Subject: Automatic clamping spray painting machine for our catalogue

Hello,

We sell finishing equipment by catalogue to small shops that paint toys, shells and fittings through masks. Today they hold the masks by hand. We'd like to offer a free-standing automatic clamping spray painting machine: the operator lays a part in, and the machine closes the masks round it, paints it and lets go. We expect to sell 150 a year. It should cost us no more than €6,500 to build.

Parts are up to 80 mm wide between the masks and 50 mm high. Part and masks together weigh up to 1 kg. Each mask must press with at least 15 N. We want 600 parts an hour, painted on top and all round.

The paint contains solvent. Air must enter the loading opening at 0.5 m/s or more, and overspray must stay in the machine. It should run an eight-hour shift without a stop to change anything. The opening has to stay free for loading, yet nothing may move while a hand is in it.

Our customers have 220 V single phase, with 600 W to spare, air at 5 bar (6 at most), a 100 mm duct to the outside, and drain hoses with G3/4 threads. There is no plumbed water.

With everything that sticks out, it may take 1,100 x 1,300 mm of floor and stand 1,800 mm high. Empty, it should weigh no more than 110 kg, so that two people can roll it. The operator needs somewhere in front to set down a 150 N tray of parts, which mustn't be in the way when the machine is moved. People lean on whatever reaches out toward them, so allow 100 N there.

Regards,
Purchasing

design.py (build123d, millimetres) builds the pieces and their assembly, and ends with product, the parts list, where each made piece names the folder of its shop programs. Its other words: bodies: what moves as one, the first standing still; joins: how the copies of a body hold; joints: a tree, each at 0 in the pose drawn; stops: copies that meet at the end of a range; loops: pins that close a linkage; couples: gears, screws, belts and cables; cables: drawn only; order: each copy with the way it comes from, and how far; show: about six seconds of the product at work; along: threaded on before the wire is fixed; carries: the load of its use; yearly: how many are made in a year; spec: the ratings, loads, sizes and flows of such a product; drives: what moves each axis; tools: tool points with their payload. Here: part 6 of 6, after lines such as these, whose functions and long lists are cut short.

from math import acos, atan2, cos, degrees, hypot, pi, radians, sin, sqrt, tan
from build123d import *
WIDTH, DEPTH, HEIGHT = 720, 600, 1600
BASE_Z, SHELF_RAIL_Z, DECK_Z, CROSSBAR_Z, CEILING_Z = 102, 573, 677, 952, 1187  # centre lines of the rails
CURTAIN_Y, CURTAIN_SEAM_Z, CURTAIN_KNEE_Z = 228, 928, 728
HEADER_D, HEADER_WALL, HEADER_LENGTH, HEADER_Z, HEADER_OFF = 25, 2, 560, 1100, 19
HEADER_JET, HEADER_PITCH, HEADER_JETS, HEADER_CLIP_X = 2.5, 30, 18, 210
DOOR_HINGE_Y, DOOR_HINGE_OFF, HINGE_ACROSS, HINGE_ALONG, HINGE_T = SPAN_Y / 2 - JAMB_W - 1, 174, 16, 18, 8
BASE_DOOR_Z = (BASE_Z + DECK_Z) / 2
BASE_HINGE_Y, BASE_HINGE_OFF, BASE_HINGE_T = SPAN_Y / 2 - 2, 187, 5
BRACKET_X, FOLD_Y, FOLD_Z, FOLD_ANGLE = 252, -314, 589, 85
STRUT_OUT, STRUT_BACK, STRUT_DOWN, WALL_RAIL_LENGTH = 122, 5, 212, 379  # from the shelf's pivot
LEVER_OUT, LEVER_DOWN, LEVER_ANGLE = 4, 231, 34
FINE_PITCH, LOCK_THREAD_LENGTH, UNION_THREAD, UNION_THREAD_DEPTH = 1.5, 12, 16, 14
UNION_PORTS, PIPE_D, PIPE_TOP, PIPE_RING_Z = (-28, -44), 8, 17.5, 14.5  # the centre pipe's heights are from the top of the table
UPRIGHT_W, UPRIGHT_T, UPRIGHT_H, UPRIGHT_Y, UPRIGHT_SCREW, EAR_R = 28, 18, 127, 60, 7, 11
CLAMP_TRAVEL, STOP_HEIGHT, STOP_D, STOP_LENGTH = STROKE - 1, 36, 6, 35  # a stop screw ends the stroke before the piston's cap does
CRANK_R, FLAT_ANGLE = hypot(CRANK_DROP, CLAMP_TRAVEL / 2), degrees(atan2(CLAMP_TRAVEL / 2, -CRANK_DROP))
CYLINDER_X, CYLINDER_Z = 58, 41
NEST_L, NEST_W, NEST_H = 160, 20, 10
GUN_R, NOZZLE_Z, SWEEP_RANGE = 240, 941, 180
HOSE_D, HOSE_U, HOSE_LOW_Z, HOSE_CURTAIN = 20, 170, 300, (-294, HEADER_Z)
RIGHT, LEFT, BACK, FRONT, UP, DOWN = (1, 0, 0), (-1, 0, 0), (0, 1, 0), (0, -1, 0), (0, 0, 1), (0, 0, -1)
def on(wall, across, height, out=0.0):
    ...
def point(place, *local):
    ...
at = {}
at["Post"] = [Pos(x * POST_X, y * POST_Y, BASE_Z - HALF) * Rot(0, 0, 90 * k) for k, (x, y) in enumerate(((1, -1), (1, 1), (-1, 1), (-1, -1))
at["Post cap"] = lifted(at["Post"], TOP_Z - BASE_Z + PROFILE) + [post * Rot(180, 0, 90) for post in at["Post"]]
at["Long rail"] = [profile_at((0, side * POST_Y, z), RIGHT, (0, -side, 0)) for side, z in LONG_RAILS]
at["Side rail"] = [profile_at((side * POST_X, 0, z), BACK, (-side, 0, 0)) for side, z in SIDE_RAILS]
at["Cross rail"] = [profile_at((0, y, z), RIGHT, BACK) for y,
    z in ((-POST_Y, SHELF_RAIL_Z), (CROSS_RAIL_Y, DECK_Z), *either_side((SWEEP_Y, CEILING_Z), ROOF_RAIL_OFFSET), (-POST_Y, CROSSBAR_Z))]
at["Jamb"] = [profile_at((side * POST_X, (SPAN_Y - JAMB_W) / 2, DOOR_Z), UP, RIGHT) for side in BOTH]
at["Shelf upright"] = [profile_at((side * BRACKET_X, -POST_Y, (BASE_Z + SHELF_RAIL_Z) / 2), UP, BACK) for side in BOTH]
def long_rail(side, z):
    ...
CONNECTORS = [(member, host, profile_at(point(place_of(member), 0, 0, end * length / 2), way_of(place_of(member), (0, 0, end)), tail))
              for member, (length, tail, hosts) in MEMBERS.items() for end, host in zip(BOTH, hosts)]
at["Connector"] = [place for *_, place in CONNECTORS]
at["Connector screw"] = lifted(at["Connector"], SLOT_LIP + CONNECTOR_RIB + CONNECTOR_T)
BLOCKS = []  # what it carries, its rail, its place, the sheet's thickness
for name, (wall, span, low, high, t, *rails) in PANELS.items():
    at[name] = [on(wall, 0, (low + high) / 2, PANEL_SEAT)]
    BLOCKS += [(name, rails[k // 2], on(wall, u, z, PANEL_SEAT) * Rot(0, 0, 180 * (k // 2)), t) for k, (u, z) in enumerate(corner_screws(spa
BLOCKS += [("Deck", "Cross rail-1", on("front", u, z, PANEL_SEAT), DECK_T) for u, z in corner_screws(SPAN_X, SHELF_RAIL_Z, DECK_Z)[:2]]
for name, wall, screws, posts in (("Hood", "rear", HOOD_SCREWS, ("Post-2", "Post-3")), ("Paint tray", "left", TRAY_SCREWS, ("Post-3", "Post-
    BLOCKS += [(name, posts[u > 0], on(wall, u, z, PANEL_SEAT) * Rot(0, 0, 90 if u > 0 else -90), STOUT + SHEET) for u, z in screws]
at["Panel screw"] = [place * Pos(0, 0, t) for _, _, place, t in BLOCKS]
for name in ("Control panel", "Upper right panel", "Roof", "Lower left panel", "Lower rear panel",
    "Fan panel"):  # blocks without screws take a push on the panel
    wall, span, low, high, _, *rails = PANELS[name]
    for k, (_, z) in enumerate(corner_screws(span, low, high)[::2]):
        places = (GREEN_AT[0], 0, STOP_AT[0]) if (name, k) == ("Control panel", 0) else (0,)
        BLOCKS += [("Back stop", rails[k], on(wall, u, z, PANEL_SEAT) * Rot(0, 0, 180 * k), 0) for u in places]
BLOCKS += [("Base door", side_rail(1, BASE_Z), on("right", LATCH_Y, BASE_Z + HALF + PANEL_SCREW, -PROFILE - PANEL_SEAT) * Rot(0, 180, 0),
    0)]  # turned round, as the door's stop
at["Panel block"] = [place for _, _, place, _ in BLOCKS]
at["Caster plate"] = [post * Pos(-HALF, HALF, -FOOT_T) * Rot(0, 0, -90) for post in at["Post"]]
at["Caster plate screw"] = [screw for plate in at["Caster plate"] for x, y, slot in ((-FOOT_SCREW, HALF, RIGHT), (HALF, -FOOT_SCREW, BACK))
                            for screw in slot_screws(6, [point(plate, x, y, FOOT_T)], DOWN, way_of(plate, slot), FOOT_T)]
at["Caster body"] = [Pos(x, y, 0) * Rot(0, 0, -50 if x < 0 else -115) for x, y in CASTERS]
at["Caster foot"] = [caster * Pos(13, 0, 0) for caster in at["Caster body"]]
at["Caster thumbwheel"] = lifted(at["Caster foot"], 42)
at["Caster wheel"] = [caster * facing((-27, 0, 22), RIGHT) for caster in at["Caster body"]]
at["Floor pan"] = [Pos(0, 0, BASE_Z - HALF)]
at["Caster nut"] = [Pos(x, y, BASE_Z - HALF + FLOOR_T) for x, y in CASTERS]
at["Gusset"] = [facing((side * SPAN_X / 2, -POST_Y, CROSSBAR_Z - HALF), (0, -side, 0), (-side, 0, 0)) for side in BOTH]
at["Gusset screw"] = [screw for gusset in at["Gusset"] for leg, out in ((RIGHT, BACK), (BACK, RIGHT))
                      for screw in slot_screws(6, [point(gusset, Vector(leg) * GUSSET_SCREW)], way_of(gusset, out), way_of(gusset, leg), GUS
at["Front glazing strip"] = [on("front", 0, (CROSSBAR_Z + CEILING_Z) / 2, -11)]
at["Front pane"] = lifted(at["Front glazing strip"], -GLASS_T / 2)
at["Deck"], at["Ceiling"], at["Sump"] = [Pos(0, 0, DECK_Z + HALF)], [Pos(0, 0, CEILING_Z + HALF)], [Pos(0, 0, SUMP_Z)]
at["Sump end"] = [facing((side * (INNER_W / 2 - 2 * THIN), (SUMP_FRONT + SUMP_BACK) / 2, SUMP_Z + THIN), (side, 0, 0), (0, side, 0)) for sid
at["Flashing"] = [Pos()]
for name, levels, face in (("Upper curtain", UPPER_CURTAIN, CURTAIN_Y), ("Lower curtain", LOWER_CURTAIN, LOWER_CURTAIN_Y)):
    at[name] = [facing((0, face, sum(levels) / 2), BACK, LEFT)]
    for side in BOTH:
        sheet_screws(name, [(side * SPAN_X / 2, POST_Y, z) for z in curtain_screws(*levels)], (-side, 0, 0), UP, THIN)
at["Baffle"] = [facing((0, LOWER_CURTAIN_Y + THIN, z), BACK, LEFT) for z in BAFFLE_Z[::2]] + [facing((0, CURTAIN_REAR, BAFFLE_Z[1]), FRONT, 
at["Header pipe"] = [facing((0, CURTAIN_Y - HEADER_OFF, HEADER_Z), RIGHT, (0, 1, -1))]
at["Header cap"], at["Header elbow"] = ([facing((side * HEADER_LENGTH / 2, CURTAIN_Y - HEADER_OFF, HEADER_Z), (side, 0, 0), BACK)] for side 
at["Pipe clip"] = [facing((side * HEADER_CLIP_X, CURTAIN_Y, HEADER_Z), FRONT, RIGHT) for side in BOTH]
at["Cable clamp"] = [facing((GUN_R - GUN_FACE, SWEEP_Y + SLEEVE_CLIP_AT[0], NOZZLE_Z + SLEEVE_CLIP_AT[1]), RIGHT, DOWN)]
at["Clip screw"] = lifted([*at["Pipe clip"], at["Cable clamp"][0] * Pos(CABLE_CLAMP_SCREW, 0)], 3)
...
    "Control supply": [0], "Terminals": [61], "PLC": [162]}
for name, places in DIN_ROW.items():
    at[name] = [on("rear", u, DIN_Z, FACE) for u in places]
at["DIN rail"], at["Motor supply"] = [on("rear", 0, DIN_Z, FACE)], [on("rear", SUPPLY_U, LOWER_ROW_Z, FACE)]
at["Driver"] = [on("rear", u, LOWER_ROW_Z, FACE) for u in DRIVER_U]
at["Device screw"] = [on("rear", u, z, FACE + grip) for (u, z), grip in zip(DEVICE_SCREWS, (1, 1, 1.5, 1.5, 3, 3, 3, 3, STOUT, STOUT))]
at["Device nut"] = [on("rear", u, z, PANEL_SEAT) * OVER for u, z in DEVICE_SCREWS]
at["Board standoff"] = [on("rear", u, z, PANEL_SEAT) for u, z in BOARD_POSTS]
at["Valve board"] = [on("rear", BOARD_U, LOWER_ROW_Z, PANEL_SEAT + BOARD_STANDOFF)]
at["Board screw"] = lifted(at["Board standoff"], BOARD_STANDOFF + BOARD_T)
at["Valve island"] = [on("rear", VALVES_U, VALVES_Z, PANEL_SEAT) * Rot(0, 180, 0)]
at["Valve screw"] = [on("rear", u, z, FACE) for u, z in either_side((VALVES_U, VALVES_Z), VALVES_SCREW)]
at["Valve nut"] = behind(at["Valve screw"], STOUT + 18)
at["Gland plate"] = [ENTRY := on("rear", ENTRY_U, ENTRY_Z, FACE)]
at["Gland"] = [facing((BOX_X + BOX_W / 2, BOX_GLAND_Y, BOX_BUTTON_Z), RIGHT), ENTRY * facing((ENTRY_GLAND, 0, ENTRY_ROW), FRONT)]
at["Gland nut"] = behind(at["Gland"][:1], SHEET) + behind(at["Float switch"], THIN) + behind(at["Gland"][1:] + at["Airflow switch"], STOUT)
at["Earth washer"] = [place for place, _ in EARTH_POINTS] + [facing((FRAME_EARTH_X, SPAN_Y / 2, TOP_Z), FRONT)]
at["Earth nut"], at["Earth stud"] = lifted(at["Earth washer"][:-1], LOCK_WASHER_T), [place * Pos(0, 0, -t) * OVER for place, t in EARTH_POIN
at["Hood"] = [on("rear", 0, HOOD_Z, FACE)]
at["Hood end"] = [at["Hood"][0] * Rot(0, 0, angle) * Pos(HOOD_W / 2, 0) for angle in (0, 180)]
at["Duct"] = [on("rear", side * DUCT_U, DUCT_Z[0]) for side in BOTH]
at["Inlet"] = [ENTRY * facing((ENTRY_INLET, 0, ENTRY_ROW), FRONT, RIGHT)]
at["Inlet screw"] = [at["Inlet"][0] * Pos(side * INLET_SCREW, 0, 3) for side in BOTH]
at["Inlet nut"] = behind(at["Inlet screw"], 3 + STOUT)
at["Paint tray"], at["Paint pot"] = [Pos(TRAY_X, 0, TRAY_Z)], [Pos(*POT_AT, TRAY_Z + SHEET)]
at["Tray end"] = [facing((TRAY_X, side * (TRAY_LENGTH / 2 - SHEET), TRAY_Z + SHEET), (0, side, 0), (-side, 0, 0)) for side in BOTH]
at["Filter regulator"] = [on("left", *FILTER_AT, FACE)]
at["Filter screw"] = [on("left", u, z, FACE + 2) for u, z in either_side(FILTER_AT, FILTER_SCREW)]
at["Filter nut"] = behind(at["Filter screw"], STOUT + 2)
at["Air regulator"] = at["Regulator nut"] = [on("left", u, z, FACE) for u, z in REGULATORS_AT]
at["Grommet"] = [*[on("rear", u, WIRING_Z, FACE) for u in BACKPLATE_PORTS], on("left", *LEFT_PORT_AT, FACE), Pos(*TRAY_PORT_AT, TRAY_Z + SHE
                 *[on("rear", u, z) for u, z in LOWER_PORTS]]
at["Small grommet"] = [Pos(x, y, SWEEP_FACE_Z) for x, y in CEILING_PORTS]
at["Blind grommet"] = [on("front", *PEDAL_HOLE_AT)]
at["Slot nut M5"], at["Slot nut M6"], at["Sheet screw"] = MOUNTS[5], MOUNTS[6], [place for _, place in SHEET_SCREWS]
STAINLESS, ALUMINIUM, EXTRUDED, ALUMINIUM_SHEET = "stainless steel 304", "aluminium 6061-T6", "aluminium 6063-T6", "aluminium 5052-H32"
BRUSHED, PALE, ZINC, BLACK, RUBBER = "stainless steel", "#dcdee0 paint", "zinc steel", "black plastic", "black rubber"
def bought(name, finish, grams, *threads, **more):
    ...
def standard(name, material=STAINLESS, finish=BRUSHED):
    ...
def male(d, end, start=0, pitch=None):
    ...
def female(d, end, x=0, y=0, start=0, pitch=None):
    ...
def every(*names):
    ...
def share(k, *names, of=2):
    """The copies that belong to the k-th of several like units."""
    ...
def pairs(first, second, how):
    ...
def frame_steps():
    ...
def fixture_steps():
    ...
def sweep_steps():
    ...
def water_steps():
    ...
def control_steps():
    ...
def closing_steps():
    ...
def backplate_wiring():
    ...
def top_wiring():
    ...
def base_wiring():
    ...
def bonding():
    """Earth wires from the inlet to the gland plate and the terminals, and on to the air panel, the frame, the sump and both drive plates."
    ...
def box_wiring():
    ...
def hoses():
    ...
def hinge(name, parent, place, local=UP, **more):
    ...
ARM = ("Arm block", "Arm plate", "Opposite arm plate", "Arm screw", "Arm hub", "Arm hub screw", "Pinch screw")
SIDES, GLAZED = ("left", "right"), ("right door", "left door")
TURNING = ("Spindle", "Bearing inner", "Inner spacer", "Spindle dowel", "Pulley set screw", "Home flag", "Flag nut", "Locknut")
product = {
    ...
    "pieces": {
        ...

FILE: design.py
        "Gland": bought("cable gland M16 for 10 mm cable", BLACK, 14, male(16, -8, pitch=FINE_PITCH)),
        "Gland nut": bought("lock nut M16 x 1.5", BLACK, 2, female(16, 5, pitch=FINE_PITCH)),
        "DIN rail": bought("DIN rail 35 x 7.5, 488 long", ZINC, 170),
        "Isolator": bought("DIN clip-on mains isolator switch 2P 220 V 16 A with extended rotary knob", "light grey plastic", 130),
        "Breaker": bought("DIN clip-on residual-current circuit breaker 220 V 6 A 30 mA", "light grey plastic", 180),
        "Contactor": bought("DIN clip-on contactor 2P 220 V 20 A, coil 24 V", "light grey plastic", 150),
        "Relay": bought("DIN clip-on relay 220 V 6 A, coil 24 V", "light grey plastic", 50),
        "Safety relay": bought("DIN clip-on two-channel safety relay 24 V", "yellow plastic", 170),
        "Two-hand relay": bought("DIN clip-on two-hand control relay 24 V, ISO 13851 type IIIC", "yellow plastic", 170),
        "Control supply": bought("DIN clip-on power supply 220 V to 24 V 2.5 A", "light grey plastic", 190),
        "Terminals": bought("DIN clip-on terminal row with earth terminals", "light grey plastic", 110),
        "PLC": bought("DIN clip-on PLC 24 V, 28 inputs, 16 transistor outputs, two of them pulse", "light grey plastic", 450),
        "Motor supply": bought("enclosed power supply 220 V to 48 V 7.3 A", "aluminium", 760),
        "Driver": bought("closed-loop stepper driver 48 V 7 A peak, with brake output", "black paint", 280),
        "Inlet": bought("IEC C14 mains inlet with cord lock, 250 V 10 A", BLACK, 14),
        "Duct": bought("self-adhesive cable trunking 30 x 25", "light grey plastic", 100, material="PVC"),
        "Grommet": bought("rubber grommet for 32 hole", RUBBER, 2, material="rubber"),
        "Hose grommet": bought("rubber grommet for 32 hole and 20 hose", RUBBER, 3, material="rubber"),
        "Panel sealant": bought("silicone-free polyurethane sealant, 1.5 m of bead", "grey rubber", 12, material="rubber"),
        "Curtain seal": bought("self-adhesive closed-cell foam tape 6 x 1.5", RUBBER, 1, material="foam"),
        "Small grommet": bought("rubber grommet for 14 hole", RUBBER, 1, material="rubber"),
        "Blind grommet": bought("blind rubber grommet for 14 hole", RUBBER, 1, material="rubber"),
        "Panel screw": standard("ISO7380 M5x10"),
        "Sheet screw": standard("ISO7380 M5x10"),
        "Filter screw": standard("ISO7380 M5x10"),
        "Fan screw": standard("ISO7380 M5x10"),
        "Hatch screw": standard("ISO7380 M5x10"),
        "Box foot screw": standard("ISO7380 M5x16"),
        "Rib screw": standard("ISO7380 M4x10"),
        "Pump screw": standard("ISO7380 M5x10"),
        "Handle screw": standard("ISO7380 M5x10"),
        "Door leaf screw": standard("ISO7380 M5x10"),
        "Base leaf screw": standard("ISO7380 M5x10"),
        "Jamb leaf screw": standard("ISO7380 M5x12"),
        "Earth stud": standard("ISO7380 M5x12"),
        "Tab screw": standard("ISO7380 M5x8"),
        "Arm screw": standard("ISO10642 M4x16"),
        "Cam screw": standard("ISO7380 M4x6"),
        "Latch screw": standard("ISO7380 M4x5"),
        "Cover screw": standard("ISO7380 M3x8"),
        "Board screw": standard("ISO7380 M3x8"),
        "Caster plate screw": standard("ISO4762 M6x16"),
        "Plate screw": standard("ISO4762 M6x16"),
        "Gusset screw": standard("ISO4762 M6x12"),
        "Prop screw": standard("ISO4762 M6x75"),
        "Pillar screw": standard("ISO4762 M6x70"),
        "Block screw": standard("ISO4762 M6x40"),
        "Earth washer": bought("toothed lock washer M5", BRUSHED, 0.3, material=STAINLESS),
        "Housing screw": standard("ISO4762 M5x16"),
        "Home flag": standard("ISO4762 M5x16", "bolt steel 23MnB4", ZINC),
        "Gun screw": standard("ISO4017 M8x20"),
        "Motor screw": standard("ISO4762 M4x12"),
        "Sensor bracket screw": standard("ISO4762 M4x8"),
        "Angle screw": standard("ISO4762 M4x16"),
        "Collar screw": standard("ISO10642 M4x12"),
        "Head screw": standard("ISO10642 M5x16"),
        "Steady screw": standard("ISO4762 M4x16"),
        "Nest screw": standard("ISO10642 M4x20"),
        "Skid screw": standard("ISO10642 M4x10"),
        "Crank set screw": standard("ISO4026 M4x6"),
        "Hub screw": standard("ISO4762 M4x20"),
        "Distributor screw": standard("ISO4762 M4x45"),
        "Arm hub screw": standard("ISO4762 M4x30"),
        "Pinch screw": standard("ISO4762 M5x25"),
        "Stop screw": standard("ISO4026 M6x35"),
        "Stop nut": standard("ISO4035 M6"),
        "Spindle dowel": standard("ISO2338 3x10"),
        "Cylinder screw": standard("ISO10642 M6x20"),
        "Pulley set screw": standard("ISO4026 M6x12"),
        "Motor set screw": standard("ISO4026 M4x8"),
        "Valve screw": standard("ISO7380 M5x25"),
        "Device screw": standard("ISO7380 M4x10"),
        "Clip screw": standard("ISO7380 M4x10"),
        "Device nut": standard("ISO4032 M4"),
        "Clip nut": standard("ISO4032 M4"),
        "Inlet screw": standard("ISO7380 M3x8"),
        "Inlet nut": standard("ISO4032 M3"),
        "Yoke stud": standard("ROD M6x20"),
        "Rest pin": bought("stainless slotted spring pin 8 x 40", BRUSHED, 9, material="stainless spring steel 301"),
        "Cable clamp": bought("nylon P-clip cable clamp for 13 mm hose", BLACK, 3),
        "Sleeve collar": bought("split clamp collar with screw, for 13 mm hose", BLACK, 7),
        "Hose clip": bought("stainless worm hose clip 16 to 25", BRUSHED, 12),
        "Earth nut": standard("ISO4032 M5"),
        "Flag nut": standard("ISO4032 M5", "bolt steel 23MnB4", ZINC),
        "Filter nut": standard("ISO4032 M5"),
        "Hatch nut": standard("CLINCH M5", "stainless steel 420"),
        "Pump nut": standard("ISO4032 M5"),
        "Valve nut": standard("ISO4032 M5"),
        "Base leaf nut": standard("ISO4032 M5"),
        "Shelf nut": standard("ISO4032 M4"),
        "Caster nut": standard("ISO4032 M12"),
        "Sensor nut": standard("ISO4035 M8x1"),
        "Pillar washer": standard("ISO7089 M6"),
        "Block washer": standard("ISO7089 M6"),
        "Gun washer": standard("ISO7089 M8"),
        "Pin clip": standard("DIN6799 4", "stainless spring steel 301"),
        "Shelf stud": standard("STUD M4x8", "stainless steel 420"),
        "Board standoff": standard("STANDOFF M3x8"),
    },
    "bodies": {
        "frame": every("Post"),
        "fixture": share(1, *TURNING) + every("Fixture pulley", "Union rotor", "Table", "Skid", "Skid screw", "Upright", "Bush", "Rest pin", "Head screw",
            "Nest", "Nest screw", "Bulkhead", "Cylinder body",
                                              "Cylinder screw", "Steady", "Steady bush", "Steady screw", "Head cover", "Cover side", "Cover screw",
            "Distributor", "Distributor screw", "Distributor fitting", "Spigot seal", "Pipe seal", "Stop screw", "Stop nut"),
        "fixture motor": share(1, "Motor rotor", "Motor pulley", "Motor set screw"),
        "clamp": every("Piston", "Yoke", "Yoke stud"),
        "rear arm": share(1, *ARM) + ["Idle shaft-1", "Crank-1", "Crank set screw-1"],
        "front arm": share(2, *ARM) + ["Drive shaft-1", "Yoke pin-1", "Pin clip-3"] + every("Crank")[1:] + every("Crank set screw")[1:],
        "link": every("Link", "Link pin") + every("Pin clip")[:2],
        "sweep": share(2, *TURNING) + every("Sweep pulley", "Sweep arm", "Gun block", "Gun bracket", "Block screw", "Block washer", "Spray gun", "Gun screw",
            "Push fitting", "Air fitting", "Regulator bracket",
                                            "Paint regulator", "Angle screw", "Hub screw", "Gun washer", "Bracket rib", "Rib screw", "Cable clamp",
            "Sleeve collar") + ["Clip screw-3"],
        "sweep motor": share(2, "Motor rotor", "Motor pulley", "Motor set screw"),
        "fan": ["Impeller-1"],
        **{door: share(k, "Door rail", "Hinge stile", "Handle stile", "Corner key", "Door pane", "Door glazing strip", "Handle", "Handle screw", "Door leaf",
            "Door leaf screw", "Strike plate")
           for k, door in enumerate(GLAZED, 1)},
        "base door": every("Base door", "Base door leaf", "Base leaf screw", "Base leaf nut", "Latch body", "Latch button", "Latch screw", "Door magnet"),
        "latch": every("Latch handle", "Latch cam", "Cam screw"),
        "shelf": every("Shelf", "Shelf arm", "Shelf stud", "Shelf nut"),
        **{f"{side} strut": [f"Strut-{k}"] for k, side in enumerate(SIDES, 1)},
        **{f"{side} lever": [f"Release lever-{k}"] for k, side in enumerate(SIDES, 1)},
    },
    # Screws, studs and set screws on the fixture, the clamp, the sweep, the motors, the fan and the pump are set with thread locker.
    "joins": [
        *pairs(every("Connector"), [host for _, host, _ in CONNECTORS], "clamp"),
        *pairs(every("Panel block"), [rail for _, rail, *_ in BLOCKS], "clamp"),
        *pairs(every("Post cap"), every("Post") * 2, "press"),  # the pin has barbs
        *pairs(every("Sump end"), ["Sump-1"] * 2, "weld"), *pairs(every("Hood end"), ["Hood-1"] * 2, "weld"),
        *pairs(every("Tray end"), ["Paint tray-1"] * 2, "weld"), ["Cover side-1", "Head cover-1", "weld"],  # TIG
        *pairs(every("Baffle"), ["Lower curtain-1"] * 3, "weld"),  # spot welds at the feet, TIG at the ends
        ["Flashing-1", "Fan panel-1", "glue"], ["Hatch gasket-1", "Fan panel-1", "glue"], *[[nut, "Fan panel-1", "press"] for nut in every("Hatch nut")],
        *[["Panel sealant-1", host, "glue"] for host in ("Fan panel-1", "Post-2", "Post-3", long_rail(1, CEILING_Z))],
        ["Curtain seal-1", "Upper curtain-1", "glue"],
        *pairs(every("Arm hub"), every("Idle shaft", "Drive shaft"), "clamp"), *pairs(every("Spindle dowel"), every("Spindle"), "press"),
        ["Door magnet-1", "Base door-1", "glue"], ["Key strip-1", "Button box-1", "glue"], ["Sleeve collar-1", "Spindle-2", "rests"],
        *pairs(every("Header cap", "Header elbow"), ["Header pipe-1"] * 2, "glue"), *pairs(every("Pipe clip"), ["Header pipe-1"] * 2, "clamp"),
        *pairs(every("Hose clip"), every("Strainer", "Pump", "Pump", "Header elbow", "Drain valve", "Overflow", "Wall union"), "clamp"),
        *pairs(every("Bearing inner"), ["Spindle-1", "Spindle-1", "Spindle-2", "Spindle-2"], "press"), *pairs(every("Lip seal"), every("Collar"), "press"),
        *pairs(every("Bush", "Steady bush"), [*sorted(every("Upright") * 2), "Steady-1"], "press"), *pairs(every("Rest pin"), every("Upright"), "press"),
        *[join for k in (1, 2) for join in (*pairs(share(k, "Corner key"), [f"Handle stile-{k}", f"Hinge stile-{k}", f"Hinge stile-{k}", f"Handle stile-{k}"],
            "crimp"),
                                            *pairs(share(k, "Corner key"), sorted(share(k, "Door rail") * 2), "crimp"))],
        *pairs(every("Strike plate"), ["Door rail-2", "Door rail-3"], "glue"),
        *pairs(["Front glazing strip-1"] * 2, ["Cross rail-5", long_rail(-1, CEILING_Z)], "glue"),  # silicone
        *pairs(every("Shelf stud"), ["Shelf-1"] * 4, "press"), *pairs(every("Board standoff"), ["Backplate-1"] * 4, "press"),  # self-clinching
        *pairs(every("Screen clip"), ["Screen-1"] * 4, "clamp"), *[[device, "DIN rail-1", "clamp"] for device in every(*DIN_ROW)],
        *[[duct, long_rail(1, z), "glue"] for duct in every("Duct") for z in (DECK_Z, CEILING_Z)],
        ["Paint pot-1", "Paint tray-1", "rests"],
    ],
    # Casters, buttons, knobs, the float and the drain cock move inside their bought units and have no joints here
    "joints": [
        hinge("fixture", "frame", FIXTURE, range=[0, 360]),
        hinge("fixture motor", "frame", at["Motor rotor"][0]),
        {"name": "clamp", "type": "slide", "on": "fixture", "moves": "clamp", "at": point(at["Yoke"][0]), "axis": FRONT, "range": [0, CLAMP_TRAVEL]},
        hinge("rear arm", "fixture", PIVOTS[0]),
        hinge("front arm", "fixture", PIVOTS[1]),
        hinge("link", "front arm", at["Link pin"][1]),
        hinge("sweep", "frame", SWEEP, range=[0, SWEEP_RANGE]),
        hinge("sweep motor", "frame", at["Motor rotor"][1]),
        hinge("fan", "frame", at["Impeller"][0] * Pos(0, 0, 60)),
        *[hinge(door, "frame", place * Pos(DOOR_HINGE_Y - DOOR_Y, 0, HINGE_T), BACK, range=[0, 180], holds_by="hand") for door, place in zip(GLAZED, DOORS)],
        hinge("base door", "frame", on("right", BASE_HINGE_Y, BASE_DOOR_Z, BASE_HINGE_T), BACK, range=[0, 120], after={"latch": 90}, holds_by="hand"),
        hinge("latch", "base door", at["Latch handle"][0], range=[0, 90], holds_by=["Latch body-1", "Latch handle-1"]),
        hinge("shelf", "frame", Pos(0, FOLD_Y, FOLD_Z), RIGHT, range=[0, FOLD_ANGLE], after={f"{side} lever": LEVER_ANGLE for side in SIDES},
            holds_by=["Release lever-1", "Strut-1"]),
        *[hinge(f"{side} strut", "shelf", place, RIGHT) for side, place in zip(SIDES, at["Strut"])],
        *[hinge(f"{side} lever", "frame", at["Release lever"][k - 1], RIGHT, range=[0, LEVER_ANGLE], holds_by=[f"Wall rail-{k}", f"Release lever-{k}"])
            for k, side in enumerate(SIDES, 1)],
    ],
    "stops": [
        {"joint": "clamp", "at": 0, "between": ["Piston-1", "Cylinder body-1"]},
        {"joint": "clamp", "at": CLAMP_TRAVEL, "between": ["Arm block-1", "Stop screw-1"]},
        *[{"joint": door, "at": 0, "between": [f"Strike plate-{k}", f"Door catch-{k}"]} for k, door in enumerate(GLAZED, 1)],
        *[{"joint": door, "at": 180, "between": [f"Door leaf-{2 * k}", f"Jamb leaf-{2 * k}"]} for k, door in enumerate(GLAZED, 1)],
        {"joint": "base door", "at": 0, "between": ["Base door-1", every("Panel block")[-1]]},
        {"joint": "base door", "at": 120, "between": ["Base door leaf-1", "Post leaf-1"]},
        *[{"joint": "latch", "at": end, "between": ["Latch handle-1", "Latch body-1"]} for end in (0, 90)],
        *[{"joint": "shelf", "at": end, "between": ["Strut-1", "Wall rail-1"]} for end in (0, FOLD_ANGLE)],
        *[{"joint": f"{side} lever", "at": end, "between": [f"Release lever-{k}", f"Wall rail-{k}"]} for k, side in enumerate(SIDES, 1)
            for end in (0, LEVER_ANGLE)],
    ],

    "loops": [
        {"type": "slot", "between": ["clamp", "front arm"], "at": point(DRIVE, 0, -CRANK_R, CYLINDER_X), "axis": RIGHT, "along": UP},
        {"between": ["link", "rear arm"], "at": point(at["Link pin"][0]), "axis": RIGHT},
        *[{"type": "slot", "between": ["frame", f"{side} strut"], "at": point(place, 0, STRUT_BACK, -STRUT_DOWN), "axis": RIGHT, "along": UP}
            for side, place in zip(SIDES, at["Wall rail"])],
    ],
    "couples": [
        {"follows": "fixture motor", "drive": "fixture", "between": ["Motor pulley-1", "Fixture pulley-1"], "belt": "Fixture belt-1"},
        {"follows": "sweep motor", "drive": "sweep", "between": ["Motor pulley-2", "Sweep pulley-1"], "belt": "Sweep belt-1"},
    ],
    # The gearmotors' current is limited to 1.4 N m running and 2 N m at most, ahead of belts of 3 to 1 and 4 to 1; geared 9 and 12 to 1 in all,
    # head and gun have under ten times a rotor's inertia. The cylinder closes at 5 bar, 6 at most, and opens with a seventh less.
    "drives": [
        {"joint": "fixture", "by": ["Motor stator-1", "Motor rotor-1"], "rated": 4, "peak": 5.7, "speed": 720, "brake": True},
        {"joint": "clamp", "by": ["Cylinder body-1", "Piston-1"], "rated": 400, "peak": 480, "speed": 60},
        {"joint": "sweep", "by": ["Motor stator-2", "Motor rotor-2"], "rated": 5.3, "peak": 7.6, "speed": 180, "brake": True},
        {"joint": "fan", "by": ["Fan housing-1", "Impeller-1"], "rated": 0.4, "peak": 0.7, "speed": 16800},
    ],
    "tools": [{"on": "Nest-1", "at": point(HEAD, 0, 0, UPRIGHT_H + NEST_H), "payload_kg": 1}, {"on": "Spray gun-1", "at": point(GUN), "payload_kg": 0.1}],
    # Rails
    #   220 V, 2.7 A: inlet in the hood's floor, 3 x 1.5 mm2 to isolator and 6 A breaker; from there to contactor, both relays and the control supply.
    #   Earth: from the inlet to the gland plate and the terminals, and on to backplate, air panel, frame, fan, sump, gun and both drive plates.
    #   48 V, 7.3 A: motor supply behind the contactor, 2 x 1.5 mm2 to each driver (7 A peak).
    #   24 V, 2.5 A: control supply to the terminals; PLC, screen, sensors and relays take 1 A; behind the safety relay the valves take 0.55 A and the
    #   brakes 0.5 A, by a cable of 2 x 0.5 mm2 to each driver's brake output.
    # Loads and inputs
    #   fixture motor (4 A, 4 x 0.75 mm2) and its brake: Driver-1, down the power duct; its encoder: down the signal duct.
    #   sweep motor, its brake and its encoder: Driver-2, through the middle port.
    #   pump: Relay-1, down the power duct. Fan: Relay-2, out of the power duct's lid, with a plug at the fan.
    #   five solenoids: valve board J3 to J7, through the middle port. Dump valve: safety relay, through the middle port.
    #   fixture home switch, float switch and airflow switch: PLC, down the signal duct; without suction or water the gun stays shut.
    #   two sweep switches, pressure switch, panel buttons and screen: PLC, through the left port. Button box: terminals, by its own cable.
    #   both green buttons, 560 apart between their caps: two-hand relay. Clamp and axes move only while both are held; let go, the drives brake and the clamp is vented.
    #   stop button and both glazed doors' contacts (right port), base door's switch (signal duct): safety relay. It drops the contactor and the 24 V
    #   of valves and brakes, and leaves the fan running.
    # Air, 5 bar: the filter-regulator feeds the manifold through the dump valve. The clamp's 5/3 valve gets its air through the clamp's regulator;
    #   without current it vents both sides of the piston, so that a stop starts no stroke and the arms can be pushed open by hand.
    #   A dual speed controller in each port of the union sets the speed of the arms; both are reached through the base door.
    #   The 3/2 valves work the gun's trigger and feed the atomising and pot regulators, and vent them on a stop.
    # Water is filled by hand through a glazed door. Drain and overflow end at two G3/4 unions in the rear wall; the fan's spigot is ducted outdoors.
    "cables": [*backplate_wiring(), *top_wiring(), *base_wiring(), *bonding(), *box_wiring(), *hoses()],
    "order": [*frame_steps(), *fixture_steps(), *water_steps(), *sweep_steps(), *control_steps(), *closing_steps()],
    "show": [
        {"move": {"clamp": CLAMP_TRAVEL}, "seconds": 0.7},
        {"move": {"sweep": SWEEP_RANGE, "fixture": 180, "fan": 3600}, "seconds": 2.2},
        {"move": {"sweep": 0, "fixture": 360, "fan": 7200}, "seconds": 2.2},
        {"move": {"clamp": 0}, "seconds": 0.7},
    ],
    "carries": [{"on": ["Shelf-1"], "newtons": 150}, {"on": ["Nest-1"], "newtons": 10}],
    "spec": {"grams": 87000, "size": [None, None, HEIGHT], "volts": 220, "watts": 600, "mates": [[union, "G3/4"] for union in every("Wall union")], "flows": [
        {"of": "water", "bar": 0.3, "in": [HOSE_CURTAIN[0], CURTAIN_Y - 8, HEADER_Z],
            "out": point(at["Header pipe"][0], 0, 0, (HEADER_JETS - 2) / 2 * HEADER_PITCH), "bore": 8},
        *[{"of": "air", "bar": 6, "in": point(at["Union body"][0], -20, 0, port), "out": point(fitting, 0, 0, 5), "bore": 2.5}
          for port, fitting in zip(UNION_PORTS, at["Distributor fitting"])]]},
}
